**Heavy-lift multirotor cargo drone: product brief**

**Who and why**
- Crews who supply mountain huts, masts and power-line sites that no road reaches.
- They need a battery-electric multirotor that lifts slung building material, and that two people can bring by trailer and make ready.

**Load and flight**
- 200 kg payload, hung from one point under the aircraft and free to swing 25° any way.
- Take-off mass with load: 480 kg at most.
- Hover with full load: at least 12 minutes a charge.
- Peak lift: at least 1.6 times take-off weight.
- If any one motor fails, it can still land under control with its load.

**Size and handling**
- Ready to fly, it fits in a 6 m circle.
- For transport it fits within 2.6 × 2.3 m, 1.5 m high. The change takes two people and no tools.
- Batteries are swapped without tools. No battery weighs over 20 kg.

**Ground**
- Takes a landing at 2.5 times its own weight, without payload.
- Stands safely on a 15° slope, ready to fly.

**Must work with**
- The crews' existing chargers, for 66.6 V (18-cell) lithium batteries.

**Environment and safety**
- Outdoors in rain, −10 to 45 °C.
- All rotors can be stopped by hand or by radio, even when the flight controller has hung.

**Making it**
- 40 aircraft a year.
- The maker is a small machining and sheet-metal shop. It has no steel moulds or dies, and assembly is by hand at benches.

**Design reasoning**

**Lift inside a six-metre circle**

I start with weight. Batteries and structure should come to about 205 kg, but my tally of pieces runs nearer 230 kg, so I size lift for 430 kg, or 4,220 N. The brief wants 1.6 times that.

The largest folding blades I can use sweep 1,448 mm, and such a rotor gives about 590 N at its peak. Eight single rotors give 4,720 N, only 1.1 times the weight. Sixteen in one flat ring would need a ring radius of 3.9 m and span over 9 m. So I stack them: eight coaxial pairs. The lower rotor works in the upper one's wake and gives about 350 N, so a pair gives 940 N and the aircraft 7,520 N, 1.78 times its weight.

The eight axes lie on a circle 3,940 mm across, which makes 5,390 mm over the discs. Neighbouring axes are about 1,507 mm apart. Each motor is tilted 3° about its arm to help yaw, and that brings the closest discs to just under 50 mm.

**Arms in four Vs**

Eight radial arms would meet in the middle, where I want batteries and wiring. Instead each corner of an oblong body carries two arms in a V, and the middle stays open under a 640 × 440 mm hatch. A flat brace ties the two beams near their ends.

The inner arm is a 60 mm square 6061 tube with a 4 mm wall, sawn and milled. At the first lightening hole a pair's thrust acts on a 1,352 mm lever: 1.27 kN m, about 150 MPa, or 135 MPa once the arm's own weight is taken off. The alloy yields at about 240 MPa. The hole's edge sees about twice the stress, so fatigue there has to be worked out.

The beams lie between two laser-cut 7075 plates, held by three fitted 10 mm bolts each. The root moment of 1.49 kN m over 64.5 mm between plate middles is 23 kN, just under 8 kN a bolt. In the 3 mm bottom plate that is 257 MPa of bearing, which is why the plates are 7075. The top plate is squeezed by lift and must not buckle, so it is 6 mm. Milled spars and turned pillars keep the plates apart.

The outer arm is a bought carbon tube, 50 mm outside and 44 mm inside. It sees 820 N m at the hinge sleeve's mouth, or 167 MPa, which its maker must confirm it bears.

**A joint that flight closes**

If the arms folded upward, the latch would carry the whole flight moment. I fold them down. The 12 mm pin sits 16 mm below the arm's axis, and lift presses two faces together above it. At full thrust the moment is 940 N × 1.04 m = 0.98 kN m; over about 42 mm that puts 23 kN on the pin. In double shear it sees 102 MPa, but in bending about 930 MPa, so it is hardened and ground 420 steel, which yields near 1,350 MPa. Its fatigue life is still to be reckoned.

A threaded collar, turned by hand, wedges a cone over both halves. Its main load is the arm's weight, on the ground and in landings. Two bronze washers and a spring washer brake the fold, so a released arm sinks and does not drop.

Folding sets the aircraft's height. The longer arm hangs 1,040 mm below a pivot at 1,174 mm, and the motor's radius takes another 74 mm. That leaves 60 mm above the ground.

**Motors and propellers**

A geared motor would add a gearbox at every rotor. A 45 rpm/V outrunner at 66.6 V turns the blades directly at the 1,700 to 2,500 rpm they need. I buy stators and magnet rings, and turn and mill the carriers and bells in 6061. Two sealed 6003 bearings carry each shaft, and a spacer sets their inner rings.

A 0.25 kg blade with its centre of mass at about 0.3 m pulls 5.1 kN at 2,500 rpm. A 16 mm boss on the milled 7075 hub takes this at about 34 MPa in shear and at most 140 MPa in bending, against a yield near 480 MPa. The blade's bolt is tightened on that boss, so a separate disc spring sets the folding friction.

Lasting torque falls short. The makers' 8.6 g/W and a 14 % coaxial loss give 58 kW in loaded hover. That is 3.1 kW at each shaft, or 17.4 N m, against 15 N m lasting and 36 N m peak.

**Energy and wiring**

Four batteries of 20 kg would sit on the brief's handling limit. Five of 16 kg stay under it and hold 16.7 kWh. They slide between rails in a bent 5052 rack under the body and on to floating sockets. A gate with two spring bolts closes the front.

Hover at 58 kW draws 870 A, so two laser-cut copper bars, 5 mm thick, collect the current. Every motor has its own fuse, and no switch lies in the common power path.

Six wires run inside each arm. They carry 45 mm of slack, of which the fold uses 35 mm, and rubber grommets take their pull. The stop switch and the radio both short the motor pulses on a separate hub board, so a hung flight controller can't prevent a stop.

**Hook, legs and cover**

A winch would use up mass, so a fixed four-leg rope sling carries the hook. Its eyes stand wide, at ±510 and ±296 mm, to keep the ropes off the battery rack. If two legs carry everything, each pulls 1,170 N, or 119 kg, on an eye rated for 240 kg at a slant. At full thrust that is 213 kg. But if the load also swings 25° towards a corner, one leg takes up to 93 % of the hook's load, or about 330 kg, so stronger eyes are needed, and the sling's maker must confirm that one leg bears it.

Four welded 6061 legs splay to a 1,680 mm track on skids 1,320 mm long. In a 2.5 g landing each leg takes 1,410 N. The lever to the lower rung is 147 mm, so the tube sees 207 N m; as welded it bears about 430 N m.

The canopy is vacuum-formed ASA, since satellite antennas sit beneath it and a one-sided form is within the shop's reach. Printed hoods close its corners round the beams.

**Putting it together**

Legs, rungs and skids come first. The centre frame is built upside down: bolts stand in the top plate, and the long spars, eye pillars and beams drop over them. It is then turned over and bolted to the legs, and the remaining pillars and the cross spars slide in. Rack, arms, motors and electronics follow. The blades go on with the motors, so they come off again while motor direction is tested. Each arm's wires end at their own screws or plugs, so one arm comes off alone.

**Against the brief**

The model that follows doesn't have the new motors, controllers, eyes, legs, charging leads and hand stop asked for here. They hold up its release, and so does the buyer's answer on hover time.

- Payload 200 kg: missed for now. Frame and sling carry it steadily, but the motors exceed their lasting torque. At the 80 kW reckoned below, hover takes 17.4 × 80/58 = 24 N m, or 25 N m with the new motors' own added mass. Longer motors must bear that lastingly, and stronger controllers 100 A each, the draw at 54 V. Lengthened in step with torque, the stators grow from 25 to 42 mm, which moves the blades outward, so their room when folded has to be worked out anew. At full thrust the hook feels 357 kg. A stainless snap hook of its size bears only 350 kg, so it is a steel one made for lifting and rated for 500 kg.
- Swing 25°: I estimate 18 mm between rope and rack; to be tested.
- Take-off mass 480 kg: to be weighed. I estimate 430 kg before the new motors. Stators and magnets of 1.7 kg, lengthened in step with torque, add 16 × 1.7 × (25/15 − 1) = 18 kg, and the controllers a little more: about 450 kg.
- Peak lift 1.6: missed for now. The rotors' rated thrust is 1.78 times the weight, or 1.70 with the new motors, but 1.6 then takes 25 × 1.6 = 40 N m against 36 N m peak. It also needs about 2,420 rpm, or 54 V before any loss in the windings, and near the end of the charge the batteries are down to 54 V. The new motors need that torque and a winding faster than 45 rpm/V, worked out from its voltage drop. The speed controllers are set to hold every rotor to the 2,500 rpm that blades and arms are reckoned for. At 86 × 1.6^1.5 = 174 kW and 54 V each battery gives 645 A against 500 A lasting, and its socket bears 400 A for ten minutes, so both short peaks must be checked with their makers.
- Hover 12 minutes: probably missed, and to be tested. Using 80 % of the charge, 58 kW gives 14 minutes. But ideal power, with each pair taken as one disc, is already 48 kW. At 60 % overall efficiency the draw is 80 kW and the time 10 minutes, with 75 A at controllers rated for 70 A. Even at 58 kW the motors run a sixth over their lasting rating. At 450 kg, with the new motors, the draw is 80 × (450/430)^1.5 = 86 kW and the time 9 minutes. A tethered hover comes before any full load. Five batteries of 20 kg would still give only 11 minutes, and the ropes leave no room for a sixth. A question for the buyer: will 9 minutes do at full load, or 12 with about 130 kg? Both count the new motors' mass.
- One motor lost: with the opposite pair cut back to match, 6,820 N remains, enough to land. Control is to be tested.
- 6 m circle: met, 5.39 m.
- Transport size: met, about 2.3 × 2.0 m and 1.3 m high. Collars, blades and straps need no tools. Whether two people manage isn't shown: without batteries but with the new motors it weighs about 170 kg, so loading needs a winch or wheels.
- Batteries: met, 16 kg each, no tools. At 66.6 V they suit the existing chargers, but those don't fit the batteries' own plug. So a charging lead for each battery must come with the aircraft, with the rack's kind of socket at one end and the crew's charger plug at the other.
- Landing at 2.5 g: met when level on both skids. Landing on one skid brings at least 414 N m, or 450 N m with the new motors, against 430 N m, so the legs need a thicker wall before that is tested.
- 15° slope: met. With the centre of mass at about 1.1 m and skids reaching 660 mm, it tips near 31°.
- Rain and temperature: to be tested. Seals, lips and drain holes are provided.
- Stop: met by radio. The hand switch works too, but it hangs behind the battery rack, inside the ring of rotors, whose lower discs turn 1.06 m above the ground. Nobody can reach it safely while they run, so a safe stop by hand is missed. Before release the aircraft needs a hand stop that works from beyond the discs' 2.7 m reach, after landing as well as before take-off. A broken stop lead cuts nothing, which protects flight but loses that stop. So before each flight the crew tries each stop with the other one off, first the radio's and then the switch, and gives the start command from beyond the discs: no motor may turn. Before anyone goes to the switch, the command is withdrawn and the radio's stop is set, and it stays set until they are beyond the discs again.
- 40 a year: open until the hours for 640 each of carriers, bells and hubs are worked out. Steel moulds and dies are avoided, with sawn, milled, turned, laser-cut and printed pieces and one simple form.

design.py (build123d, millimetres) builds the pieces and their assembly, and ends with product, the parts list, where each made piece names the folder of its shop programs. Its other words: bodies: what moves as one, the first standing still; joins: how the copies of a body hold; joints: a tree, each at 0 in the pose drawn; stops: copies that meet at the end of a range; cables: drawn only; order: each copy with the way it comes from, and how far; show: about six seconds of the product at work; carries: the load of its use; yearly: how many are made in a year; spec: the ratings, loads, sizes and flows of such a product; drives: what moves each axis; tools: tool points with their payload; balances: it walks, flies, swims or balances; tolerances: datums, sizes and fits that matter, by piece. Part 1 of 4:

FILE: design.py
"""Heavy-lift cargo multirotor: four braced V frames, eight folding arms, sixteen rotors in coaxial pairs."""

from collections import defaultdict
from functools import cache
from math import acos, cos, degrees, pi, radians, sin, sqrt, tan

from build123d import *


# ---------------------------------------------------------------- Plan of the aircraft
ARM_Z = 1190                        # arm axes above the ground
APEX_X, APEX_Y = 380, 200           # apex of a V, where its two arm axes cross
END_HEADING, SIDE_HEADING = 21, 77  # the two arms of a V, from the x axis
END_REACH, SIDE_REACH = 1542, 1662  # apex to rotor axis: a regular octagon, 3940 across
MOTOR_TILT = 3                      # about the arm, so that thrust helps each rotor's yaw torque
CORNERS = ((1, 1), (-1, 1), (-1, -1), (1, -1))
BLADE_HEADINGS = (((15, 180), (20, 200)), ((3, 183), (0, 180)), ((27, 207), (30, 210)), ((139, 309), (105, 285)),
                  ((108, 298), (122, 302)), ((160, 346), (158, 335)), ((12, 192), (16, 196)), ((83, 263), (78, 258)))
CLEAR = {3: 3.4, 4: 4.5, 5: 5.5, 6: 6.6, 8: 8.5, 10: 10.5, 12: 13}   # clearance holes
PITCH = {3: 0.5, 4: 0.7, 5: 0.8, 6: 1, 8: 1.25, 10: 1.5, 12: 1.75}
CORE = {3: 2.5, 4: 3.3, 5: 4.2, 6: 5, 8: 6.8}              # tap drills
RUN_OUT, RUN_OUT_DEPTH = 1.5, 0.25                         # for the grinding wheel, beside a shoulder

# ---------------------------------------------------------------- Centre frame; stations run along an arm from the apex
BEAM, BEAM_WALL, BEAM_CORNER = 60, 4, 5
BEAM_FROM, BEAM_TO = 60, 652
BEAM_HOLES, BEAM_TOP_HOLE, BEAM_SIDE_HOLE = (310, 405, 500), 32, 28
BEAM_DRAIN_AT, BEAM_DRAIN_D = 540, 6                        # underneath, for the rain that those holes let in
PLUG = BEAM - 2 * BEAM_WALL - 0.2                           # what slides into a beam
ROOT_BOLTS = (82, 143, 205)
# Fitted bolts, ISO 7379 10 x 70 with M8 ends, in holes reamed through plates and beam: each bears 8 kN a face at peak thrust
FIT_D, FIT_SHOULDER, FIT_THREAD, FIT_WASHER_T, FIT_SINK_D = 10, 70, 13, 2, 14
WEB_FROM, WEB_TO, WEB_T = 66, 221, 15
BOTTOM_T, TOP_T = 3, 6                                      # lift stretches the one and squeezes the other, which must not buckle
FLOOR_Z, ROOF_Z = ARM_Z - BEAM / 2, ARM_Z + BEAM / 2        # the two plates' inner faces
UNDER_Z, OVER_Z = FLOOR_Z - BOTTOM_T, ROOF_Z + TOP_T        # and their outer faces
GUSSET_TO, GUSSET_HALF, GUSSET_HOLE = 234, 33, (524, 326, 32)
TOP_NOSE, TOP_HALF_Y, HATCH_X, HATCH_Y = [(450, 165)], 288, 320, 220
BOTTOM_NOSE = ((548, 40), (514, 115), (462, 164))           # follows the canopy's skirt
SPAR_T, SPAR_RIM = 15, 7
LONG_SPAR_Y, LONG_SPAR_L, LONG_SPAR_BOLTS = 280, 616, (-210, -70, 70, 210)   # the packs pass between their nuts
CROSS_SPAR_L, CROSS_SPAR_BOLTS = 270, (-120, 0, 120)
PILLAR_D, EYE_PILLAR_D = 16, 20
BRACE_AT, BRACE_W, BRACE_T, BRACE_SCREW_Y = 612, 55, 3, 17
HALF_V = (SIDE_HEADING - END_HEADING) / 2
EYE_X, EYE_Y = 510, 296                                     # so far out that the taut ropes pass the rack when the load swings

# ---------------------------------------------------------------- Arm hinge; x runs outward from the joint's face
FACE_AT = 684                                               # station of that face
PIVOT_X, PIVOT_Z, PIN_D, PIN_CLEAR = -62, -16, 12, 12.5
BASE_L, BASE_D, BASE_BORE, PLUG_CORNER_D = 120, 69, 40, 72
BASE_SCREW_X, BASE_SCREW_Z = -106, 17
NOSE_L = FACE_AT - BEAM_TO
CONE_D, CONE_TIP_D, CONE_L = 68, 64, 24                     # nose and tongue make one cone, which the collar wedges
LOCK_D, LOCK_PITCH, RELIEF_W, LOCK_TO = 60, 2, 5, 49        # M60 x 2
LOCK_PLAY = 0.2                                             # the sleeve's thread is cut so much under size, for the hard coat on both threads
O_RING, TONGUE_ROOT_R = 4, 2                                # the ring lies in the thread's relief and brakes the collar
LUG_W, LUG_R, LUG_PLAY, TONGUE_L, SCARF_GAP = 28, 12, 0.1, 26, 0.3
SLOT_FROM, SLOT_TOP, NOTCH_W = -82, -2, 36
SLEEVE_D, SLEEVE_L, SLEEVE_BORE = 57, 106, 30
TUBE_D, TUBE_BORE, TUBE_FROM, BOND_GAP = 50, 44, 16, 0.1
CROSS_BOLT_X, SLIT_W, SLIT_L = 56, 3, 34
COLLAR_D, COLLAR_TO = 78, 17
FLUTES, FLUTE_D, FLUTE_DEPTH, FLUTE_L, COLLAR_NECK_D = 20, 9, 2, 30, 73.6
RING_D, RING_X, RING_W, EAR_W, EAR_DROP, RING_SCREW_Z = 63, 95, 20, 22, 43, -37.5
PIN_HEAD_D, PIN_HEAD_T, PIN_FLATS, PIN_SHANK, PIN_L = 20, 4, 17, 57, 77
PIN_THREAD, PIN_RELIEF_D, PIN_RELIEF_W = 10, 7.7, 2.5
BRAKE_T, PIN_SPRING_H = 1, 2.8                              # bronze washers beside the lug; DIN 6796 10, 3.2 high when free
FOLD, UNSCREW = 90, (CROSS_BOLT_X - 4.25 - COLLAR_TO) / LOCK_PITCH * 360   # until the collar meets the tube bolt's head

# ---------------------------------------------------------------- Pod; x runs outward from the rotor axis
SADDLE_FROM, SADDLE_TO, SADDLE_HALF, SADDLE_TOP, SADDLE_GAP = -150, 44, 29, 31, 0.5
LUG_Y, SADDLE_LUG_W, SADDLE_LUG_HALF, SADDLE_R = 35, 20, 43, 5.5
CLAMP_X, CLAMP_SEAT, CLAMP_BORE = (28, -66), 14, 11
SADDLE_WINDOW = (-110, 60, 32)                              # middle, length, width
SEAT_Z, PILOT_D, PILOT_L, MOTOR_PCD = 40, 46, 2, 64         # pilot and screws
ESC_X, ESC_L, ESC_W, ESC_H, ESC_SINK = -122, 72, 104, 30, 7
POD_PLUG_Y, POD_PLUG_Z, POD_PLUG, POD_PLUG_FROM, POD_PLUG_TO = 50, 16, (10, 24), -98, -25   # beside the saddle, 18 under the magnet ring
TIE_X, TIE_W, TIE_T = -51, 4.8, 1.2
PHASE_PITCH, PHASE_Z, PHASE_SOCKET_L = 10, 5.5, 3
STRAP_X, STRAP_W, STRAP_ROLL_D = -162, 20, 61
POWER_WIRE, SIGNAL_WIRE, PHASE_WIRE, THIN_WIRE = 6.3, 4, 4, 2.5
GROMMET_T, GROMMET_SQUEEZE, GROMMET_SLIT, WIRE_CIRCLE = 6, 0.8, 0.5, 16
ARM_WIRES = ((POWER_WIRE, 35), (POWER_WIRE, -35), (SIGNAL_WIRE, 0))       # plus, return, signal: size, and angle on that circle

# ---------------------------------------------------------------- Motor and propeller; z runs from the motor's seat
CARRIER_D, CARRIER_H, CARRIER_FLOOR, CARRIER_WALL, CARRIER_HUB_D, SPOKE_W = 92, 46, 6, 3, 43, 4
SHOULDER_D, SHOULDER_T, VENT_D, VENT_Z, POCKET_R = 98, 3, 7, 10.5, 6.5
BEARING_BORE, BEARING_D, BEARING_W, BEARING_STOP_D = 17, 35, 10, 31   # 6003, sealed, clearance C3
SEAT_D, JOURNAL_D, LEAD_IN = BEARING_D - 0.02, BEARING_BORE + 0.01, 0.5   # N7 and k5
SLIDE_D = BEARING_BORE - 0.01                               # g5: the upper bearing, the bell and its cap slide on
SPACER_BORE, SPACER_L = 17.5, CARRIER_H - 2 * BEARING_W     # as long as the carrier's shoulders are apart
STACK_Z, STACK_H, STATOR_D, SLOTS, POLES, AIR_GAP = 18, 25, 138, 36, 42, 0.5
END_TURN, COIL_FROM, COIL_TO = 6.5, 53, 66.5
MOTOR_D, FLUX_BORE, RING_FROM, RING_TO = 148, 144, 9, 55
SHAFT_TOP, SHAFT_HEAD_D, SHAFT_HEAD_T, SHAFT_TAP = 78, 22, 3, 22   # it guides the bell 7 before the magnets reach the stack
SHAFT_BORE, SHAFT_BORE_TO, CAP_H, CAP_T = 10, 44, 19, 4
BELL_TOP, BELL_T, BELL_BORE, BELL_SPIGOT_L, BELL_PAD_D, BELL_PAD_Z = 64, 4, 138, 6, 58, 52
BELL_SLOTS, BELL_SLOT_W, BELL_EDGE = 18, 12, 1.5
PROP_PILOT_D, PROP_PCD, PROP_SCREW_X = 20, 46, 10
PROP_SCREW_Y = sqrt((PROP_PCD / 2) ** 2 - PROP_SCREW_X ** 2)
BLADE_PIVOT, HUB_END_R, HUB_T, HUB_PLATE_T, POST_W = 38, 24, 12, 6, 56
ROOT_W, ROOT_T, WASHER_T, WASHER_D = 40, 18, 1, 34
BLADE_BORE, BOSS_D, BOSS_RELIEF = 16, 15.94, 12             # a boss of the hub takes the blade's pull and its bolt's squeeze
BLADE_SPRING, BLADE_SPRING_H = (31.5, 16.3, 0.6), 0.8       # 1.45 high when free: 230 N, and 1.2 N m to fold a blade
POST_L, POST_H = 2 * BLADE_PIVOT - ROOT_W - 0.2, ROOT_T + 2 * WASHER_T + BLADE_SPRING_H
POST_GAP, POST_GAP_H, HUB_STRAP_W, HUB_STRAP_T = 10, 12, 20, 3
BLADE_Z = BELL_TOP + HUB_T + WASHER_T + ROOT_T / 2
BLADE_FOLD, BLADE_PITCH = 90, 508                           # 57 x 20 inch
# radius, chord, thickness, leading edge ahead of the pivot line, share of the helix angle, fullness of the section
BLADE_ROWS = ((58, 38, 17, 19, 0, 1), (72, 39, 17, 19, 0, 1), (87, 50, 15, 22, 0.2, 0.7), (105, 73, 12, 28, 0.5, 0.3),
              (128, 94, 10, 34, 0.74, 0), (170, 104, 9, 38, 0.9, 0), (230, 106, 8, 39, 1, 0), (320, 102, 7, 38, 1, 0),
              (420, 94, 6, 35, 1, 0), (520, 85, 5, 31, 1, 0), (610, 75, 4, 27, 1, 0), (692, 64, 3, 22, 1, 0))
BLADE_TIP = (724, 26, 1.6, -4, 1, 0)

# ---------------------------------------------------------------- Landing gear
TRACK, SKID_L, SKID_D, SKID_WALL, TYRE_D = 1680, 1320, 40, 3, 50
SKID_Z = TYRE_D / 2
LEG_D, LEG_WALL, SPLAY = 40, 4, 19.5                        # 430 N m as welded
LEG_Y = APEX_Y + ROOT_BOLTS[1] * sin(radians(SIDE_HEADING))
LEG_FLANGE_T, LEG_BOLT_X, LEG_BOLT_Y, LEG_FLANGE_R = 12, 480, 27, 12
LEG_TOP_Z = UNDER_Z - LEG_FLANGE_T
LEG_L = (LEG_TOP_Z - SKID_Z) / cos(radians(SPLAY))
FOOT_D, FOOT_L, SOCKET_WALL = 45, 90, 2.3
RUNG_D, RUNG_WALL, RUNG_Z = 35, 2, (440, 806)
HORN, LONG_SOCKET_L, SHORT_SOCKET_L, RUNG_BOLT, RUNG_SHORT = 7, 76, 66, 50, 30   # from the leg's axis
DRAIN_D, DRAIN_AT = 4, 45

# ---------------------------------------------------------------- Battery rack
RACK_X, RACK_Y, RACK_H, RACK_T = 363, 210, 240, 3
RACK_Z = UNDER_Z - RACK_H
WINDOW_PITCH, BAY, RAIL_W, RAIL_H, HANGER = 148, 140, 10, 20, 20
UPRIGHT_X = [k * WINDOW_PITCH for k in (-1.5, -0.5, 0.5, 1.5)]
UPRIGHT_W, FACE_BORDER, FACE_SILL, FACE_HEAD, UPRIGHT_HOLE, UPRIGHT_PITCH = 30, 24, 27, 50, 17, 26
HANGER_X = RACK_X - RACK_T - HANGER / 2
RAIL_X, BAY_X = [(k - 2.5) * BAY for k in range(6)], [(k - 2) * BAY for k in range(5)]
EDGE_RAIL_X, END_BAY_X, ANTENNA_X = RAIL_X[-1], BAY_X[-1], RAIL_X[3]
RAIL_SCREW_Y, WALL_SCREW_Y, ANTENNA_Y, ANTENNA_L = 110, 160, 182, 135
SLAT_L, SLAT_W, SLAT_PITCH, SLAT_Z, SLAT_COLUMNS = 108, 16, 31, 96, 126
FLOOR_HOLE = (84, 150)
PACK_W, PACK_L, PACK_H = BAY - RAIL_W - 2, 416, 185         # any bay takes a pack
PACK_PIN_D, PIN_Z, PACK_PLAY = 10, (1141, 1123), 1.5
FLOOR_HANGER_Y, FLOOR_HANGER_D, HANGER_STUD_L = -198, 10, 20   # rods between the packs hold up the floor's front
FLOOR_HANGER_L = RACK_H - RACK_T - RAIL_H
GATE_H, GATE_OPEN = 234, 126                                # it swings down under the spar's nuts and lies on the upper rung
GATE_HINGE_L, KNUCKLES, KNUCKLE_R, LEAF_W, LEAF_T = 714, 21, 3, 25, 1.5
RIVET_D, HINGE_RIVET_X, HINGE_RIVET_Z, LATCH_RIVET = 4, (84, 224, 336), 13, (13, -12)
LATCH_X, LATCH_Z = UPRIGHT_X[-1], RACK_H - FACE_HEAD / 2    # the knobs stand in the holes over the outer uprights
LATCH_BARREL, LATCH_D, LATCH_TRAVEL, LATCH_HOLE = 11, 6, 8, 7.5
GATE_PAD, GATE_PAD_Z = (100, 16, 6), 18                     # squeezed by a third

# ---------------------------------------------------------------- Canopy
CANOPY_T, CANOPY_R, SKIRT_DRAFT = 2.3, 8, 4                 # drawn from 3 mm sheet
CANOPY_Y, NOTCH_X, NOTCH_Y, NOTCH_HEADING = 300, 402, 234, 46
NOTCH_END, NOTCH_DEPTH, NOTCH_R = 102, 25, 14
# A quarter of the facets: heading, slope, and a point on each (z from the rim)
FACETS = ((90, 90 - SKIRT_DRAFT, (0, CANOPY_Y, 0)), (NOTCH_HEADING, 90 - SKIRT_DRAFT, (NOTCH_X, NOTCH_Y, 0)),
          (24, 90 - SKIRT_DRAFT, (556, 42, 0)), (0, 90 - SKIRT_DRAFT, (556, 0, 0)),
          (90, 21, (0, 295, 76)), (62, 17, (330, 295, 76)), (42, 27, (520, 114, 70)), (16, 23, (551, 42, 66)), (0, 18, (551, 0, 66)),
          (90, 6, (0, 0, 135)), (12, 5.5, (405, 0, 112)))
CANOPY_SCREW_X, CANOPY_SCREW_Z = 275, 28
HOOD_FRONT, HOOD_SIDE_Y, HOOD_H, HOOD_R, HOOD_GAP = 22, 298, 18, 12, 1
HOOD_WALL, HOOD_SCREW, HOOD_SEAT, CANOPY_HOLE = 2.5, 58, 7, 8
HOOD_LIP = 12                                               # under the canopy's cut edge
COAMING_X, COAMING_Y, COAMING_R, COAMING = 328, 246, 80, 8  # round hatch and deck
SKIRT_SEAL = (590, 11, SPAR_RIM)

# ---------------------------------------------------------------- Electrics
SOCKET_Y, STUD_PITCH, SOCKET_SCREW_X, SOCKET_BODY, SOCKET_FLANGE = 178, 36, 31, (50, 56), 66
INSERT, INSERT_REACH, INSERT_FLOAT, FUNNEL = (32, 38), 26, 2, 2   # the pack strays 1 sideways and 1.5 up; the two chamfers catch 4
INSERT_Z, SIGNAL_PIN, SIGNAL_PIN_D, BRAID = sum(PIN_Z) / 2, (12, 5), 2, (20, 3)
BAR_LIFT, BAR_T, BAR_W, MAIN_BAR_W, STUD_L = 16, 5, 24, 32, 18
STUD_SPRING, STUD_SPRING_H = (18, 8.4, 2), 2.45             # DIN 6796 8, 2.6 high when free: it keeps each lap of the bars pressed
PLUS_Y, RETURN_Y = SOCKET_Y - STUD_PITCH / 2, SOCKET_Y + STUD_PITCH / 2
RETURN_X, POST_Y, LUG_T, LUG_PITCH, FOOT_T = 318, 105, 3, 8, 7
SWITCH_AT, SWITCH_BODY, SWITCH_THREAD = (-35, 245), 13, (6, 0.75)   # its lever hangs behind the rack
FUSE_X, FUSE_STUD, FUSE_OUT, FUSE_PITCH, FUSE_SCREW_Y = 190, -40, 42, 19, 86
LEAD_Z = ARM_Z + 6
DECK_X, DECK_Y, DECK_T, DECK_SCREW = 110, 240, 3, (95, 228)
DECK_FLANGE_H, DECK_FLANGE_Y = 22, 210                      # they put its first mode above 120 Hz; the blades pass at 57
DECK_Z, DECK_SLOT_Y = OVER_Z + DECK_T, 98
BOARD_L, BOARD_W, BOARD_T, BOARD_LIFT, BOARD_HOLE, PORT_PITCH = 150, 150, 1.6, 6, (68, 69), 15
SUPPLY_PORT_X, SLOT_PORT_X, CONTROLLER_PORT_X, RADIO_PORT_X = 40, 9, 18, -54
CONTROLLER_Y, PAD_T, RADIO_Y, RADIO_SCREW_X = -120, 3, -182, 42
CONVERTER_AT, CONVERTER_SCREW_X, GNSS_X = (54, 134), 42, 385
COAX_Y, GROMMET_HOLE = 128, 10

BASE = (Align.CENTER, Align.CENTER, Align.MIN)
HANG = (Align.CENTER, Align.CENTER, Align.MAX)


def station(heading, along, across=0):
    """A place in plan, measured from the apex of the +x +y corner along and across one of its arms."""
    a = radians(heading)
    return APEX_X + along * cos(a) - across * sin(a), APEX_Y + along * sin(a) + across * cos(a)


def leg_x(z):
    return TRACK / 2 - (z - SKID_Z) * tan(radians(SPLAY))


def quartered(points):
    return [(sx * x, sy * y) for sx, sy in CORNERS for x, y in points]


LEG_BOLTS = [station(SIDE_HEADING, ROOT_BOLTS[1]), (LEG_BOLT_X, LEG_Y - LEG_BOLT_Y), (LEG_BOLT_X, LEG_Y + LEG_BOLT_Y)]
NUT_BOLTS = [*(station(END_HEADING, s) for s in ROOT_BOLTS), *(station(SIDE_HEADING, s) for s in ROOT_BOLTS[::2])]
FITTED_SPOTS, PILLAR_SPOTS, EYE_SPOTS = quartered([LEG_BOLTS[0], *NUT_BOLTS]), quartered(LEG_BOLTS[1:]), quartered([(EYE_X, EYE_Y)])
LONG_SPAR_SPOTS = [(x, s * LONG_SPAR_Y) for s in (1, -1) for x in LONG_SPAR_BOLTS]
CROSS_SPAR_SPOTS = [(s * HANGER_X, y) for s in (1, -1) for y in CROSS_SPAR_BOLTS]
NOTCH_PLACE = Pos(NOTCH_X, NOTCH_Y) * Rot(0, 0, NOTCH_HEADING)
HOOD_SPOTS = quartered([tuple((NOTCH_PLACE * Pos(-5, s * HOOD_SCREW)).position)[:2] for s in (1, -1)])
SOCKET_SPOTS = [(x + s * SOCKET_SCREW_X, SOCKET_Y) for x in BAY_X for s in (1, -1)]
FUSE_SPOTS = quartered([(FUSE_X, FUSE_SCREW_Y)])
FLOOR_HANGER_SPOTS = [(x, FLOOR_HANGER_Y) for x in RAIL_X[1:-1]]
LATCH_SPOTS = [(s * LATCH_X, LATCH_BARREL / 2 - RACK_Y) for s in (1, -1)]
POST_SPOTS = quartered([(RETURN_X, POST_Y)])
COAX_SPOTS = [(ANTENNA_X, s * COAX_Y) for s in (1, -1)]
DECK_SPOTS, BOARD_SPOTS = quartered([DECK_SCREW]), quartered([BOARD_HOLE])
UNIT_SPOTS = [*((s * CONVERTER_AT[0] + t * CONVERTER_SCREW_X, CONVERTER_AT[1]) for s in (1, -1) for t in (1, -1)),
              (RADIO_SCREW_X, RADIO_Y), (-RADIO_SCREW_X, RADIO_Y)]
PROP_SPOTS = quartered([(PROP_SCREW_X, PROP_SCREW_Y)])
MOTOR_SPOTS = quartered([(MOTOR_PCD / 2 * cos(pi / 4),) * 2])
PIVOT_SPOTS = [(BLADE_PIVOT, 0), (-BLADE_PIVOT, 0)]


# ================================================================ Features that many pieces share
def facing(at, way):
    """A place whose z axis points along way."""
    return Plane(origin=at, z_dir=way).location


def turned(outline, axis=Axis.Z, mode=Mode.ADD):
    """Revolves an outline of (radius, place along the axis) about the x or z axis."""
    plane = Plane.XZ if axis == Axis.Z else Plane.YX
    with BuildSketch(plane) as section:
        Polygon(*outline, align=None)
    revolve(section.sketch, axis, mode=mode)


def drilled(d, depth):
    """A blind hole with the drill's point, down from the current places."""
    point = d / 2 / tan(radians(59))
    with BuildSketch(Plane.XZ) as section:
        Polygon((0, 1), (0, -depth - point), (d / 2, -depth), (d / 2, 1), align=None)
    return Solid.revolve(section.sketch.faces()[0], 360, Axis.Z)


def tapped(places, d, depth):
    """Blind threads, drilled three pitches deeper than they are tapped."""
    core = drilled(CORE[d], depth + 3 * PITCH[d])
    with Locations(*places):
        add(core, mode=Mode.SUBTRACT)
        Hole(d / 2, depth)


def holes(spots, d):
    """Holes through the whole piece, along z."""
    with Locations(*spots):
        Hole(d / 2)


def rims(part, d):
    """The round edges of one diameter."""
    return part.edges().filter_by(GeomType.CIRCLE).filter_by(lambda edge: abs(2 * edge.radius - d) < 0.001)


def cut_sketch(sketch, bottom, top):
    extrude(Pos(0, 0, bottom) * sketch, top - bottom, dir=(0, 0, 1), mode=Mode.SUBTRACT)


def ring(outer, bore, bottom, top):
    with BuildPart() as part:
        turned([(bore / 2, bottom), (outer / 2, bottom), (outer / 2, top), (bore / 2, top)])
    return part.part


def tube(d, wall, length, cross_holes=()):
    """A length of round tube along x, about its middle, with bolt holes across it along y."""
    with BuildPart() as part:
        with BuildSketch(Plane.YZ):
            Circle(d / 2)
            Circle(d / 2 - wall, mode=Mode.SUBTRACT)
        extrude(amount=length / 2, both=True)
        if cross_holes:
            holes([facing((x, 0, 0), (0, 1, 0)) for x in cross_holes], CLEAR[5])
    return part.part


# ================================================================ Centre frame
def plate_outline(end):
    """The body's outline with a gusset at each corner; end: the corners of its +x end, from y = 0 outward."""
    quarter = [*end, station(END_HEADING, 100, -GUSSET_HALF), station(END_HEADING, GUSSET_TO, -GUSSET_HALF),
               station(END_HEADING, GUSSET_TO, GUSSET_HALF), station(SIDE_HEADING, GUSSET_TO, -GUSSET_HALF),
               station(SIDE_HEADING, GUSSET_TO, GUSSET_HALF),
               station(SIDE_HEADING, (TOP_HALF_Y - APEX_Y - GUSSET_HALF * cos(radians(SIDE_HEADING))) / sin(radians(SIDE_HEADING)), GUSSET_HALF)]
    half = quarter + [(-x, y) for x, y in reversed(quarter)]
    with BuildSketch() as outline:
        Polygon(*half, *[(-x, -y) for x, y in half], align=None)
        fillet(outline.vertices(), 12)
        with Locations(*quartered([GUSSET_HOLE[:2]])):
            Circle(GUSSET_HOLE[2] / 2, mode=Mode.SUBTRACT)
        for spots, d in ((FITTED_SPOTS, FIT_D), (PILLAR_SPOTS, CLEAR[8]), (EYE_SPOTS, CLEAR[12]), (LONG_SPAR_SPOTS + CROSS_SPAR_SPOTS, CLEAR[6])):
            with Locations(*spots):
                Circle(d / 2, mode=Mode.SUBTRACT)
    return outline.sketch


@cache
def make_bottom_plate():
    with BuildPart() as part:
        extrude(plate_outline(BOTTOM_NOSE), BOTTOM_T)
        with BuildSketch() as windows:  # for the battery sockets
            with Locations(*[(x, SOCKET_Y) for x in BAY_X]):
                RectangleRounded(SOCKET_BODY[0] + 1, SOCKET_BODY[1] + 1, 3)
        cut_sketch(windows.sketch, 0, BOTTOM_T)
        holes(COAX_SPOTS, GROMMET_HOLE)
        holes(SOCKET_SPOTS + FUSE_SPOTS, CLEAR[4])
        holes(POST_SPOTS + FLOOR_HANGER_SPOTS, CLEAR[5])
        holes([SWITCH_AT], CLEAR[6])
        holes(LATCH_SPOTS, LATCH_HOLE)
    return part.part


@cache
def make_top_plate():
    with BuildPart() as part:
        extrude(plate_outline(TOP_NOSE), TOP_T)
        with BuildSketch() as hatch:
            RectangleRounded(2 * HATCH_X, 2 * HATCH_Y, 70)
        cut_sketch(hatch.sketch, 0, TOP_T)
        holes(DECK_SPOTS + HOOD_SPOTS, 4)
    return part.part


def spar_windows(bolts, height):
    with BuildSketch() as windows:
        for a, b in zip(bolts, bolts[1:]):
            with Locations(((a + b) / 2, 0)):
                RectangleRounded(b - a - 22, height - 2 * SPAR_RIM, 10)
    return windows.sketch


def spar(length, height, thickness, bolts, d):
    """A bar on edge along x that keeps two skins apart: bolts pass down through its posts, with windows between."""
    with BuildPart() as part:
        Box(length, thickness, height)
        extrude(Plane.XZ * spar_windows(bolts, height), thickness, both=True, mode=Mode.SUBTRACT)
        holes([(x, 0) for x in bolts], CLEAR[d])
    return part.part


def canopy_screw_place(x, y):
    """On the line of a canopy screw, square to the skirt: y from the aircraft's middle, z from the canopy's rim."""
    draft = radians(SKIRT_DRAFT)
    skin = CANOPY_Y - CANOPY_SCREW_Z * tan(draft)
    return facing((x, y, CANOPY_SCREW_Z - (skin - y) * tan(draft)), (0, cos(draft), sin(draft)))


LONG_SPAR_TAPS = [Pos(0, -LONG_SPAR_Y, UNDER_Z - ARM_Z) * canopy_screw_place(s * CANOPY_SCREW_X, LONG_SPAR_Y + SPAR_T / 2) for s in (1, -1)]


@cache
def make_long_spar():
    with BuildPart() as part:
        add(spar(LONG_SPAR_L, BEAM, SPAR_T, LONG_SPAR_BOLTS, 6))
        holes(LONG_SPAR_TAPS, 5)
    return part.part


@cache
def make_cross_spar():
    return spar(CROSS_SPAR_L, BEAM, SPAR_T, CROSS_SPAR_BOLTS, 6)


WEB_MID = (WEB_FROM + WEB_TO) / 2
WEB_BOLTS = [s - WEB_MID for s in ROOT_BOLTS]


@cache
def make_root_web():  # bonded in a beam, it takes the bolts' squeeze, with the wires on both sides
    return spar(WEB_TO - WEB_FROM, PLUG, WEB_T, WEB_BOLTS, FIT_D)


@cache
def make_pillar():
    return ring(PILLAR_D, CLEAR[8], -BEAM / 2, BEAM / 2)


@cache
def make_eye_pillar():
    return ring(EYE_PILLAR_D, CLEAR[12], -BEAM / 2, BEAM / 2)


NOTCH_FROM = FACE_AT + PIVOT_X - LUG_R  # the folded arm's lug stops on this edge


@cache
def beam_notch():
    with BuildSketch() as notch:
        with Locations((NOTCH_FROM + 40, 0)):
            RectangleRounded(80, NOTCH_W, 3)
    return notch.sketch


@cache
def make_beam():
    with BuildPart() as part:
        with BuildSketch(Plane.YZ.offset(BEAM_FROM)):
            RectangleRounded(BEAM, BEAM, BEAM_CORNER)
            RectangleRounded(BEAM - 2 * BEAM_WALL, BEAM - 2 * BEAM_WALL, BEAM_CORNER - BEAM_WALL, mode=Mode.SUBTRACT)
        extrude(amount=BEAM_TO - BEAM_FROM)
        with BuildSketch() as top:
            with Locations(*[(s, 0) for s in BEAM_HOLES]):
                Circle(BEAM_TOP_HOLE / 2)
            with Locations((BRACE_AT, BRACE_SCREW_Y), (BRACE_AT, -BRACE_SCREW_Y)):
                Circle(CLEAR[6] / 2)
        cut_sketch(top.sketch, 0, BEAM)
        cut_sketch(beam_notch(), -BEAM, 0)
        with Locations(facing((BEAM_DRAIN_AT, 0, -BEAM / 2), (0, 0, -1))):
            Hole(BEAM_DRAIN_D / 2, 2 * BEAM_WALL)
        holes([(s, 0) for s in ROOT_BOLTS], FIT_D)
        holes([facing((s, 0, 0), (0, 1, 0)) for s in BEAM_HOLES], BEAM_SIDE_HOLE)
        holes([facing((FACE_AT + BASE_SCREW_X, 0, s * BASE_SCREW_Z), (0, 1, 0)) for s in (1, -1)], CLEAR[6])
        holes([facing((FACE_AT + PIVOT_X, 0, PIVOT_Z), (0, 1, 0))], PIN_CLEAR)
    return part.part


BRACE_OUT = BRACE_AT * cos(radians(HALF_V))  # from the apex, along the middle of the V
BRACE_SPOTS = [(-t * BRACE_SCREW_Y * sin(radians(HALF_V)), s * (BRACE_AT * sin(radians(HALF_V)) + t * BRACE_SCREW_Y * cos(radians(HALF_V))))
               for s in (1, -1) for t in (1, -1)]


@cache
def make_brace():
    """Its ends are flush with the outer sides of the two beams."""
    half = [(x, (BRACE_OUT + x) * tan(radians(HALF_V)) + BEAM / 2 / cos(radians(HALF_V))) for x in (BRACE_W / 2, -BRACE_W / 2)]
    with BuildPart() as part:
        with BuildSketch() as outline:
            Polygon(*half, *[(x, -y) for x, y in reversed(half)], align=None)
            fillet(outline.vertices(), 8)
        extrude(amount=BRACE_T)
        holes(BRACE_SPOTS, CLEAR[6])
    return part.part


# ================================================================ Arm hinge
BASE_OUTLINE = [(PLUG_CORNER_D / 2 - 1, -BASE_L), (PLUG_CORNER_D / 2, 1 - BASE_L), (PLUG_CORNER_D / 2, -NOSE_L - 3), (BASE_D / 2, -NOSE_L - 0.5),
                (BASE_D / 2, -CONE_L - 6), (CONE_D / 2, -CONE_L), (CONE_TIP_D / 2, 0)]
ROOT_RELIEF = TONGUE_ROOT_R + 0.5
BASE_SIDE_SCREWS = [((BASE_SCREW_X, s * PLUG / 2, t * BASE_SCREW_Z), (0, s, 0)) for s in (1, -1) for t in (1, -1)]
BASE_TOP_SCREWS = [((BRACE_AT - FACE_AT, s * BRACE_SCREW_Y, PLUG / 2), (0, 0, 1)) for s in (1, -1)]
BASE_TAP = 11


@cache
def lug_slot():
    with BuildSketch() as slot:
        with Locations((SLOT_FROM, 0)):
            RectangleRounded(70, LUG_W + 2 * BRAKE_T + LUG_PLAY, 6.5, align=(Align.MIN, Align.CENTER))
    return slot.sketch


@cache
def make_hinge_base():
    """A square plug for the beam, with a tapered nose whose underside is cut away for the sleeve's tongue."""
    with BuildPart() as part:
        turned([(BASE_BORE / 2, -BASE_L), *BASE_OUTLINE, (BASE_BORE / 2, 0)], Axis.X)
        with BuildSketch(Plane.YZ.offset(-BASE_L)):
            Rectangle(2 * BASE_D, 2 * BASE_D)
            Rectangle(PLUG, PLUG, mode=Mode.SUBTRACT)
        extrude(amount=BASE_L - NOSE_L, mode=Mode.SUBTRACT)
        with BuildSketch() as scarf:
            Rectangle(2 * NOSE_L, 2 * BASE_D)
        cut_sketch(scarf.sketch, -BASE_D, PIVOT_Z + SCARF_GAP)
        with Locations((0, 0, PIVOT_Z)):
            Box(2 * ROOT_RELIEF, BASE_D, 2 * ROOT_RELIEF, mode=Mode.SUBTRACT)
        cut_sketch(lug_slot(), -BASE_D, SLOT_TOP)
        holes([facing((PIVOT_X, 0, PIVOT_Z), (0, 1, 0))], PIN_D)
        tapped([facing(*spot) for spot in BASE_SIDE_SCREWS + BASE_TOP_SCREWS], 6, BASE_TAP)
    return part.part


SLEEVE_OUTLINE = [(CONE_D / 2, PIVOT_X - LUG_R), (CONE_D / 2, -CONE_L), (CONE_TIP_D / 2, 0), (CONE_TIP_D / 2 - 0.2, 2), (LOCK_D / 2, 2),
                  (LOCK_D / 2, LOCK_TO - 1.5), (SLEEVE_D / 2, LOCK_TO), (SLEEVE_D / 2, SLEEVE_L - 1), (SLEEVE_D / 2 - 1, SLEEVE_L)]
SLEEVE_INSIDE = [((TUBE_D + BOND_GAP) / 2 + 0.5, SLEEVE_L), ((TUBE_D + BOND_GAP) / 2, SLEEVE_L - 0.5), ((TUBE_D + BOND_GAP) / 2, TUBE_FROM)]


@cache
def tongue_waste():
    """What is milled away across the sleeve's inner end, as x and z: it leaves the tongue and the lug's eye."""
    top, low, far = PIVOT_Z + LUG_R, PIVOT_Z - LUG_R, 100
    with BuildSketch() as waste:
        Polygon((0, far), (0, PIVOT_Z), (-TONGUE_L - 10, PIVOT_Z), (PIVOT_X + 10, top), (PIVOT_X, top), (PIVOT_X, low),
                (-TONGUE_L - 14, low), (-TONGUE_L - 4, low - 10), (-TONGUE_L - 4, -far), (-far, -far), (-far, far), align=None)
        fillet([v for v in waste.vertices() if abs(v.Y - PIVOT_Z) < 0.1 and v.X < -1 or abs(v.Y - low) < 0.1 and v.X > PIVOT_X + 1], 8)
        fillet(waste.vertices().sort_by_distance((0, PIVOT_Z))[0], TONGUE_ROOT_R)
        with Locations((PIVOT_X, PIVOT_Z)):
            Circle(LUG_R, mode=Mode.SUBTRACT)
    return waste.sketch


@cache
def make_hinge_sleeve():
    """Lift presses its face on the base's nose and pulls on its tongue, so flight holds the joint shut."""
    with BuildPart() as part:
        turned([(0, PIVOT_X - LUG_R), *SLEEVE_OUTLINE, *SLEEVE_INSIDE, (SLEEVE_BORE / 2, TUBE_FROM), (SLEEVE_BORE / 2, -2), (0, -2)], Axis.X)
        with Locations((2 + RELIEF_W / 2, 0)):
            add(Rot(0, 90, 0) * ring(CONE_D, SLEEVE_D, -RELIEF_W / 2, RELIEF_W / 2), mode=Mode.SUBTRACT)
        extrude(Plane.XZ * tongue_waste(), CONE_D, both=True, mode=Mode.SUBTRACT)
        with Locations(*[(-TONGUE_L - 50, s * (LUG_W + CONE_D) / 2) for s in (1, -1)]):
            Box(100, CONE_D, 2 * CONE_D, mode=Mode.SUBTRACT)
        with BuildSketch(Plane.XZ):
            with Locations((SLEEVE_L, 0)):
                SlotOverall(2 * SLIT_L, SLIT_W)
        extrude(amount=SLEEVE_D, both=True, mode=Mode.SUBTRACT)
        holes([facing((PIVOT_X, 0, PIVOT_Z), (0, 1, 0))], PIN_D)
        holes([facing((CROSS_BOLT_X, 0, 0), (0, 1, 0))], CLEAR[5])
    return part.part


COLLAR_FROM, COLLAR_THREAD_FROM = -CONE_L, 8
COLLAR_INSIDE = [(CONE_TIP_D / 2, COLLAR_THREAD_FROM), (CONE_TIP_D / 2, 0), (CONE_D / 2, -CONE_L)]
FLUTE_CIRCLE = COLLAR_D / 2 - FLUTE_DEPTH + FLUTE_D / 2
COLLAR_OUTLINE = [(COLLAR_NECK_D / 2 - 0.5, COLLAR_FROM), (COLLAR_NECK_D / 2, COLLAR_FROM + 0.5), (COLLAR_NECK_D / 2, COLLAR_TO - FLUTE_L - 2),
                  (COLLAR_D / 2, COLLAR_TO - FLUTE_L), (COLLAR_D / 2, COLLAR_TO - 3), (COLLAR_D / 2 - 3, COLLAR_TO)]


@cache
def make_lock_collar():
    """It runs on the sleeve's thread and wedges nose and tongue together; backed off, it frees the nose."""
    with BuildPart() as part:
        turned([*COLLAR_OUTLINE, (LOCK_D / 2, COLLAR_TO), (LOCK_D / 2, COLLAR_THREAD_FROM), *COLLAR_INSIDE], Axis.X)
        with BuildSketch(Plane.YZ):
            with PolarLocations(FLUTE_CIRCLE, FLUTES):
                Circle(FLUTE_D / 2)
        extrude(amount=COLLAR_D, both=True, mode=Mode.SUBTRACT)
    return part.part


PIN_FIT = PIN_D - 0.04
PIN_OUTLINE = [(PIN_HEAD_D / 2 - 0.5, -PIN_HEAD_T), (PIN_HEAD_D / 2, 0.5 - PIN_HEAD_T), (PIN_HEAD_D / 2, 0), (PIN_FIT / 2, 0),
               (PIN_FIT / 2, PIN_SHANK - 0.5), (PIN_FIT / 2 - 0.5, PIN_SHANK), (PIN_THREAD / 2, PIN_SHANK),
               (PIN_THREAD / 2, PIN_L - 1), (PIN_THREAD / 2 - 1, PIN_L)]


@cache
def make_hinge_pin():
    """Hardened and ground: it carries 23 kN at peak thrust. Its nut and spring draw the base's cheeks on to the bronze washers
    with 11 kN, which brakes the fold with 60 N m: an arm that is let go sinks to its stop, and stays there at 0.5 g."""
    with BuildPart() as part:
        turned([(0, -PIN_HEAD_T), *PIN_OUTLINE, (0, PIN_L)])
        add(ring(PIN_HEAD_D, PIN_FIT - 2 * RUN_OUT_DEPTH, 0, RUN_OUT), mode=Mode.SUBTRACT)
        add(ring(PIN_HEAD_D, PIN_RELIEF_D, PIN_SHANK, PIN_SHANK + PIN_RELIEF_W), mode=Mode.SUBTRACT)
        with GridLocations(PIN_FLATS + PIN_HEAD_D, 0, 2, 1):
            Box(PIN_HEAD_D, PIN_HEAD_D, PIN_HEAD_T, align=HANG, mode=Mode.SUBTRACT)
    return part.part


RING_BORE = SLEEVE_D + 0.05


@cache
def clamp_ring_outline():
    with BuildSketch() as outline:
        Circle(RING_D / 2)
        with Locations((0, -EAR_DROP / 2)):
            Rectangle(EAR_W, EAR_DROP)
        fillet(outline.vertices().filter_by_position(Axis.Y, -RING_D / 2, -1), 5.5)
        fillet(outline.vertices().group_by(Axis.Y)[0], 2)
    return outline.sketch


@cache
def make_clamp_ring():
    """Its ears hang along -y, and its screw lies along x."""
    with BuildPart() as part:
        with BuildSketch():
            add(clamp_ring_outline())
            Circle(RING_BORE / 2, mode=Mode.SUBTRACT)
            with Locations((0, -EAR_DROP)):
                Rectangle(SLIT_W, EAR_DROP, mode=Mode.SUBTRACT)
        extrude(amount=RING_W / 2, both=True)
        holes([facing((0, RING_SCREW_Z, 0), (1, 0, 0))], 5)
        with Locations(facing((EAR_W, RING_SCREW_Z, 0), (1, 0, 0))):
            Hole(CLEAR[5] / 2, EAR_W)
    return part.part


# ================================================================ Pod
SADDLE_LUGS = (CLAMP_X[0], CLAMP_X[1], ESC_X)
ESC_TAP, MOTOR_TAP, CLAMP_TAP = 15, 13, 18


@cache
def saddle_outline():
    side = [(SADDLE_TO, SADDLE_HALF)]
    for x in SADDLE_LUGS:
        side += [(x + SADDLE_LUG_W / 2, SADDLE_HALF), (x + SADDLE_LUG_W / 2, SADDLE_LUG_HALF),
                 (x - SADDLE_LUG_W / 2, SADDLE_LUG_HALF), (x - SADDLE_LUG_W / 2, SADDLE_HALF)]
    side.append((SADDLE_FROM, SADDLE_HALF))
    with BuildSketch() as outline:
        Polygon(*side, *[(x, -y) for x, y in reversed(side)], align=None)
        fillet(outline.vertices().filter_by_position(Axis.X, SADDLE_FROM + 1, SADDLE_TO - 1), SADDLE_R)
    return outline.sketch


@cache
def saddle_window():  # under the speed controller
    with BuildSketch() as window:
        with Locations((SADDLE_WINDOW[0], 0)):
            RectangleRounded(*SADDLE_WINDOW[1:], 8)
    return window.sketch


def saddle(tilt):
    """Half of a pod's clamp, with the motor's seat tilted about the tube. Its own screws go down on +y; its mate's come up on -y."""
    seat = Rot(tilt, 0, 0) * Pos(0, 0, SEAT_Z)
    with BuildPart() as part:
        extrude(Pos(0, 0, SADDLE_GAP) * saddle_outline(), SADDLE_TOP - SADDLE_GAP)
        with Locations((0, 0, SADDLE_TOP)):
            Cylinder(CARRIER_D / 2, SEAT_Z, align=BASE)
        split(bisect_by=Plane(seat), keep=Keep.BOTTOM)
        Cylinder(TUBE_D / 2, -4 * SADDLE_FROM, rotation=(0, 90, 0), mode=Mode.SUBTRACT)
        cut_sketch(saddle_window(), 0, SEAT_Z)
        with Locations(seat):
            CounterSinkHole(PILOT_D / 2, PILOT_D / 2 + LEAD_IN, SEAT_Z - 5, 90)
        with Locations(*[(x, LUG_Y, SEAT_Z + 5) for x in CLAMP_X]):
            CounterBoreHole(CLEAR[6] / 2, CLAMP_BORE / 2, SEAT_Z + 5 - CLAMP_SEAT)
        tapped([facing((x, -LUG_Y, SADDLE_GAP), (0, 0, -1)) for x in CLAMP_X], 6, CLAMP_TAP)
        tapped([(ESC_X, s * LUG_Y, SADDLE_TOP) for s in (1, -1)], 5, ESC_TAP)
        tapped([seat * Pos(*spot) for spot in MOTOR_SPOTS], 6, MOTOR_TAP)
        holes([(CLAMP_X[1], 0)], 5)
    return part.part


@cache
def make_saddle_ccw():
    return saddle(MOTOR_TILT)


@cache
def make_saddle_cw():
    return saddle(-MOTOR_TILT)


def cable_grommet(outline):
    """Sheet rubber, slit for the six wires of an arm. Pushed into its tube, it closes on them and takes their pull."""
    with BuildPart() as part:
        with BuildSketch():
            add(outline)
            for d, angle in ARM_WIRES:
                with PolarLocations(WIRE_CIRCLE, 2, angle):
                    Circle(d / 2, mode=Mode.SUBTRACT)
                    Rectangle(BEAM, GROMMET_SLIT, align=(Align.MIN, Align.CENTER), mode=Mode.SUBTRACT)
        extrude(amount=GROMMET_T)
    return part.part


@cache
def make_tube_grommet():
    with BuildSketch() as outline:
        Circle((TUBE_BORE + GROMMET_SQUEEZE) / 2)
    return cable_grommet(outline.sketch)


@cache
def make_beam_grommet():
    with BuildSketch() as outline:
        RectangleRounded(*[BEAM - 2 * BEAM_WALL + GROMMET_SQUEEZE] * 2, 2)
    return cable_grommet(outline.sketch)


# ================================================================ Motor and propeller
CARRIER_OUTLINE = [(PILOT_D / 2 - 0.53, -PILOT_L), (PILOT_D / 2 - 0.03, 0.5 - PILOT_L), (PILOT_D / 2 - 0.03, 0), (CARRIER_D / 2, 0),
                   (CARRIER_D / 2, STACK_Z - SHOULDER_T), (SHOULDER_D / 2, STACK_Z - SHOULDER_T), (SHOULDER_D / 2, STACK_Z),
                   (CARRIER_D / 2, STACK_Z), (CARRIER_D / 2, CARRIER_H - 1), (CARRIER_D / 2 - 1, CARRIER_H)]
CARRIER_INSIDE = [(SEAT_D / 2 + LEAD_IN, CARRIER_H), (SEAT_D / 2, CARRIER_H - LEAD_IN), (SEAT_D / 2, CARRIER_H - BEARING_W),
                  (BEARING_STOP_D / 2, CARRIER_H - BEARING_W), (BEARING_STOP_D / 2, BEARING_W), (SEAT_D / 2, BEARING_W),
                  (SEAT_D / 2, LEAD_IN - PILOT_L), (SEAT_D / 2 + LEAD_IN, -PILOT_L)]
VENT_ANGLES = [45 + 90 * k + s * 17 for k in range(4) for s in (1, -1)]


@cache
def carrier_pockets():
    with BuildSketch() as pockets:
        Circle(CARRIER_D / 2 - CARRIER_WALL)
        Circle(CARRIER_HUB_D / 2, mode=Mode.SUBTRACT)
        Rectangle(CARRIER_D, SPOKE_W, mode=Mode.SUBTRACT)
        Rectangle(SPOKE_W, CARRIER_D, mode=Mode.SUBTRACT)
        fillet(pockets.vertices(), POCKET_R)
    return pockets.sketch


@cache
def make_stator_carrier():
    """Cooling air comes in by the vents under the stator, rises between the spokes and leaves by the bell's slots."""
    with BuildPart() as part:
        turned(CARRIER_OUTLINE + CARRIER_INSIDE)
        cut_sketch(carrier_pockets(), CARRIER_FLOOR, CARRIER_H)
        holes(MOTOR_SPOTS, CLEAR[6])
        with Locations(*[Rot(0, 0, a) * facing((CARRIER_D / 2, 0, VENT_Z), (1, 0, 0)) for a in VENT_ANGLES]):
            Hole(VENT_D / 2, 2 * CARRIER_WALL)
    return part.part


JOURNAL_TO = BEARING_W + 1
SHAFT_OUTLINE = [(SHAFT_HEAD_D / 2 - 0.5, -SHAFT_HEAD_T), (SHAFT_HEAD_D / 2, 0.5 - SHAFT_HEAD_T), (SHAFT_HEAD_D / 2, 0), (JOURNAL_D / 2, 0),
                 (JOURNAL_D / 2, JOURNAL_TO), (SLIDE_D / 2, JOURNAL_TO + RUN_OUT), (SLIDE_D / 2, SHAFT_TOP - 0.8), (SLIDE_D / 2 - 0.8, SHAFT_TOP)]


@cache
def make_rotor_shaft():  # its screw clamps inner rings, spacer and bell against its head
    with BuildPart() as part:
        turned([(0, -SHAFT_HEAD_T), *SHAFT_OUTLINE, (0, SHAFT_TOP)])
        for start in (0, JOURNAL_TO):
            add(ring(SHAFT_HEAD_D, JOURNAL_D - 2 * RUN_OUT_DEPTH, start, start + RUN_OUT), mode=Mode.SUBTRACT)
        tapped([(0, 0, SHAFT_TOP)], 8, SHAFT_TAP)
        with Locations(facing((0, 0, -SHAFT_HEAD_T), (0, 0, -1))):
            add(drilled(SHAFT_BORE, SHAFT_HEAD_T + SHAFT_BORE_TO), mode=Mode.SUBTRACT)
    return part.part


@cache
def make_bearing_spacer():
    return ring(SHAFT_HEAD_D, SPACER_BORE, -SPACER_L / 2, SPACER_L / 2)


BELL_UNDER, BELL_BOSS_Z, BELL_RIM_Z = BELL_TOP - BELL_T, CARRIER_H, RING_TO - BELL_SPIGOT_L
BELL_SPIGOT_R, BELL_FIT_D, PROP_PILOT_R = FLUX_BORE / 2 - 0.03, BEARING_BORE + 0.02, PROP_PILOT_D / 2 - 0.03

BELL_TOP_OUTLINE = [(MOTOR_D / 2, BELL_TOP - BELL_EDGE), (MOTOR_D / 2 - BELL_EDGE, BELL_TOP)]
BELL_RIM_OUTLINE = [(BELL_SPIGOT_R - 0.5, BELL_RIM_Z), (BELL_SPIGOT_R, BELL_RIM_Z + 0.5), (BELL_SPIGOT_R, RING_TO), (MOTOR_D / 2, RING_TO)]
BELL_INSIDE = [(BELL_FIT_D / 2, BELL_TOP), (BELL_FIT_D / 2, BELL_BOSS_Z + LEAD_IN), (BELL_FIT_D / 2 + LEAD_IN, BELL_BOSS_Z)]


@cache
def make_rotor_bell():
    """The slots in its rim pump the cooling air. It is balanced with its magnet ring to G6.3, by putty inside the rim;
    a puller in the hub's four threads lets it on and draws it off along the shaft."""
    with BuildPart() as part:
        turned([*BELL_RIM_OUTLINE, *BELL_TOP_OUTLINE, *BELL_INSIDE,
                (SHAFT_HEAD_D / 2, BELL_BOSS_Z), (SHAFT_HEAD_D / 2, BELL_PAD_Z), (BELL_PAD_D / 2, BELL_PAD_Z), (BELL_PAD_D / 2, BELL_UNDER),
                (BELL_BORE / 2, BELL_UNDER), (BELL_BORE / 2, BELL_RIM_Z)])
        with BuildSketch() as slots:
            with PolarLocations(MOTOR_D / 2, BELL_SLOTS):
                Rectangle(20, BELL_SLOT_W)
        cut_sketch(slots.sketch, BELL_BOSS_Z, BELL_UNDER)
        holes(PROP_SPOTS, 5)
    return part.part


CAP_OUTLINE = [(PROP_PILOT_R, 0), (PROP_PILOT_R, CAP_H - LEAD_IN), (PROP_PILOT_R - LEAD_IN, CAP_H)]
CAP_INSIDE = [(BELL_FIT_D / 2 + 0.3, 0), (BELL_FIT_D / 2, 0.3), (BELL_FIT_D / 2, CAP_H - CAP_T), (CLEAR[8] / 2, CAP_H - CAP_T)]


@cache
def make_shaft_cap():  # passes the screw's squeeze to the bell, and is the propeller's pilot
    with BuildPart() as part:
        turned([*CAP_OUTLINE, (CLEAR[8] / 2, CAP_H), *CAP_INSIDE[::-1]])
    return part.part


@cache
def hub_outline():
    side = [(BLADE_PIVOT + HUB_END_R, 0), (BLADE_PIVOT + HUB_END_R, 12), (BLADE_PIVOT + 8, HUB_END_R - 2), (POST_L / 2, POST_W / 2)]
    half = side[1:] + [(-x, y) for x, y in reversed(side[1:])]
    with BuildSketch() as outline:
        Polygon(*half, *[(-x, -y) for x, y in half], align=None)
        fillet([v for v in outline.vertices() if abs(v.X) > BLADE_PIVOT], 12)
    return outline.sketch


@cache
def make_propeller_hub():
    """The sides of its post stop the blades at a quarter turn each way. The bosses are as high as the post,
    so the blade bolts are tightened fully, and only the springs press the blades."""
    top = HUB_T + POST_H
    with BuildPart() as part:
        extrude(hub_outline(), HUB_T)
        with Locations((0, 0, HUB_T)):
            Box(POST_L, POST_W, POST_H, align=BASE)
            with Locations(*PIVOT_SPOTS):
                Cylinder(BOSS_D / 2, POST_H, align=BASE)
        chamfer(rims(part, BOSS_D).group_by(Axis.Z)[-1], LEAD_IN)
        with Locations((0, 0, top)):
            Box(POST_GAP, POST_W, POST_GAP_H, align=HANG, mode=Mode.SUBTRACT)
        Hole(PROP_PILOT_D / 2)
        chamfer(rims(part, PROP_PILOT_D).sort_by(Axis.Z)[0], LEAD_IN)
        holes(PROP_SPOTS, CLEAR[5])
        with Locations(*[(*spot, top) for spot in PIVOT_SPOTS]):
            CounterBoreHole(4, CLEAR[8] / 2, BOSS_RELIEF)
    return part.part


@cache
def make_hub_plate():
    with BuildPart() as part:
        extrude(hub_outline(), HUB_PLATE_T)
        holes(PROP_SPOTS, CLEAR[5])
        holes(PIVOT_SPOTS, CLEAR[8])
    return part.part


@cache
def make_hub_strap():
    """One washer for both blade bolts."""
    with BuildPart() as part:
        with BuildSketch():
            SlotCenterToCenter(2 * BLADE_PIVOT, HUB_STRAP_W)
        extrude(amount=HUB_STRAP_T)
        holes(PIVOT_SPOTS, CLEAR[8])
    return part.part


# ================================================================ Landing gear
@cache
def make_leg():
    """Along z from the skid's axis: coped below, mitred above."""
    with BuildPart() as part:
        with BuildSketch():
            Circle(LEG_D / 2)
            Circle(LEG_D / 2 - LEG_WALL, mode=Mode.SUBTRACT)
        extrude(amount=LEG_L + LEG_D)
        split(bisect_by=Plane(Pos(0, 0, LEG_L) * Rot(0, SPLAY, 0)), keep=Keep.BOTTOM)
        Cylinder(FOOT_D / 2, 2 * LEG_D, rotation=(90, 0, 0), mode=Mode.SUBTRACT)
        with Locations(facing((-LEG_D / 2, 0, DRAIN_AT), (-1, 0, 0))):
            Hole(DRAIN_D / 2, 2 * LEG_WALL)
    return part.part


LEG_FLANGE_SPOTS = [(x - leg_x(LEG_TOP_Z), y - LEG_Y) for x, y in LEG_BOLTS]


@cache
def make_leg_flange():
    (inner, _), (outer, _), _ = LEG_FLANGE_SPOTS
    side = [(outer + LEG_FLANGE_R, LEG_BOLT_Y + LEG_FLANGE_R), (-10, LEG_BOLT_Y + LEG_FLANGE_R), (inner - LEG_FLANGE_R, 16)]
    with BuildPart() as part:
        with BuildSketch() as outline:
            Polygon(*side, *[(x, -y) for x, y in reversed(side)], align=None)
            fillet(outline.vertices(), LEG_FLANGE_R)
        extrude(amount=LEG_FLANGE_T)
        holes(LEG_FLANGE_SPOTS, 8)
        with Locations((*LEG_FLANGE_SPOTS[0], LEG_FLANGE_T)):  # clears the fitted bolt's shoulder
            CounterSinkHole(4, FIT_SINK_D / 2, counter_sink_angle=90)
    return part.part


@cache
def make_foot_sleeve():
    return tube(FOOT_D, SOCKET_WALL, FOOT_L, [0])


@cache
def cope(flat_side):
    """What a socket loses to the leg, seen along the leg. flat_side: the +y half also clears the other socket."""
    with BuildSketch() as waste:
        Circle(LEG_D / 2)
        with Locations((HORN - LEG_D, 0)):
            Rectangle(2 * LEG_D, 2 * LEG_D)
        if flat_side:
            with Locations((0, LEG_D / 2)):
                Rectangle(LEG_D, LEG_D)
    return waste.sketch


def rung_socket(length, lean, flat_side):
    with BuildPart() as part:
        with Locations((length / 2 - 5, 0)):
            add(tube(LEG_D, SOCKET_WALL, length + 10, [RUNG_BOLT - length / 2 + 5]))
        extrude(Rot(0, lean, 0) * cope(flat_side), LEG_D, both=True, mode=Mode.SUBTRACT)
    return part.part


@cache
def make_long_socket():
    return rung_socket(LONG_SOCKET_L, SPLAY, False)


@cache
def make_short_socket():
    return rung_socket(SHORT_SOCKET_L, 0, True)


RUNG_HALF = {"lower": leg_x(RUNG_Z[0]), "upper": leg_x(RUNG_Z[1]), "side": LEG_Y}  # middle to the leg's axis


def rung(half):
    return tube(RUNG_D, RUNG_WALL, round(2 * (half - RUNG_SHORT)), [half - RUNG_BOLT, RUNG_BOLT - half])


@cache
def make_lower_rung():
    return rung(RUNG_HALF["lower"])


@cache
def make_upper_rung():
    return rung(RUNG_HALF["upper"])


@cache
def make_side_rung():
    return rung(RUNG_HALF["side"])


@cache
def make_skid():
    return tube(SKID_D, SKID_WALL, SKID_L, [LEG_Y, -LEG_Y])


TYRE_MID_L, TYRE_END_L = int(2 * LEG_Y - FOOT_L), int((SKID_L - FOOT_L) / 2 - LEG_Y)


@cache
def make_middle_skid_sleeve():
    return tube(TYRE_D, (TYRE_D - SKID_D) / 2, TYRE_MID_L)


@cache
def make_end_skid_sleeve():
    return tube(TYRE_D, (TYRE_D - SKID_D) / 2, TYRE_END_L)


# ================================================================ Battery rack
TRAY_H, WALL_SCREW_Z = RACK_H - 1, RACK_H - HANGER / 2
RAIL_SPOTS = [(x, s * RAIL_SCREW_Y) for x in RAIL_X for s in (1, -1)]
LEAF_SPOTS = [(x, FLOOR_HANGER_Y) for x in RAIL_X]
RAIL_TAPS = ((RAIL_SCREW_Y, 5), (-RAIL_SCREW_Y, 5), (FLOOR_HANGER_Y, 5), (ANTENNA_Y, 6), (-ANTENNA_Y, 6))
ANTENNA_SPOTS = [(ANTENNA_X, s * ANTENNA_Y) for s in (1, -1)]
FACE_SPOTS = [*((x, RACK_T + RAIL_H / 2) for x in RAIL_X), (HANGER_X, WALL_SCREW_Z), (-HANGER_X, WALL_SCREW_Z)]
END_TAP = 15


@cache
def tray_floor_holes():
    with BuildSketch() as cut:
        with Locations(*[(x, s * RACK_Y / 2) for x in BAY_X for s in (1, -1)]):
            RectangleRounded(*FLOOR_HOLE, 20)
        with Locations(*RAIL_SPOTS, *LEAF_SPOTS):
            Circle(CLEAR[5] / 2)
        with Locations(*ANTENNA_SPOTS):
            Circle(CLEAR[6] / 2)
    return cut.sketch


@cache
def tray_wall_holes():
    """As y and z."""
    with BuildSketch() as cut:
        with Locations((0, SLAT_Z)):
            with GridLocations(SLAT_COLUMNS, SLAT_PITCH, 3, 5):
                SlotOverall(SLAT_L, SLAT_W)
        with Locations((WALL_SCREW_Y, WALL_SCREW_Z), (-WALL_SCREW_Y, WALL_SCREW_Z)):
            Circle(CLEAR[5] / 2)
    return cut.sketch
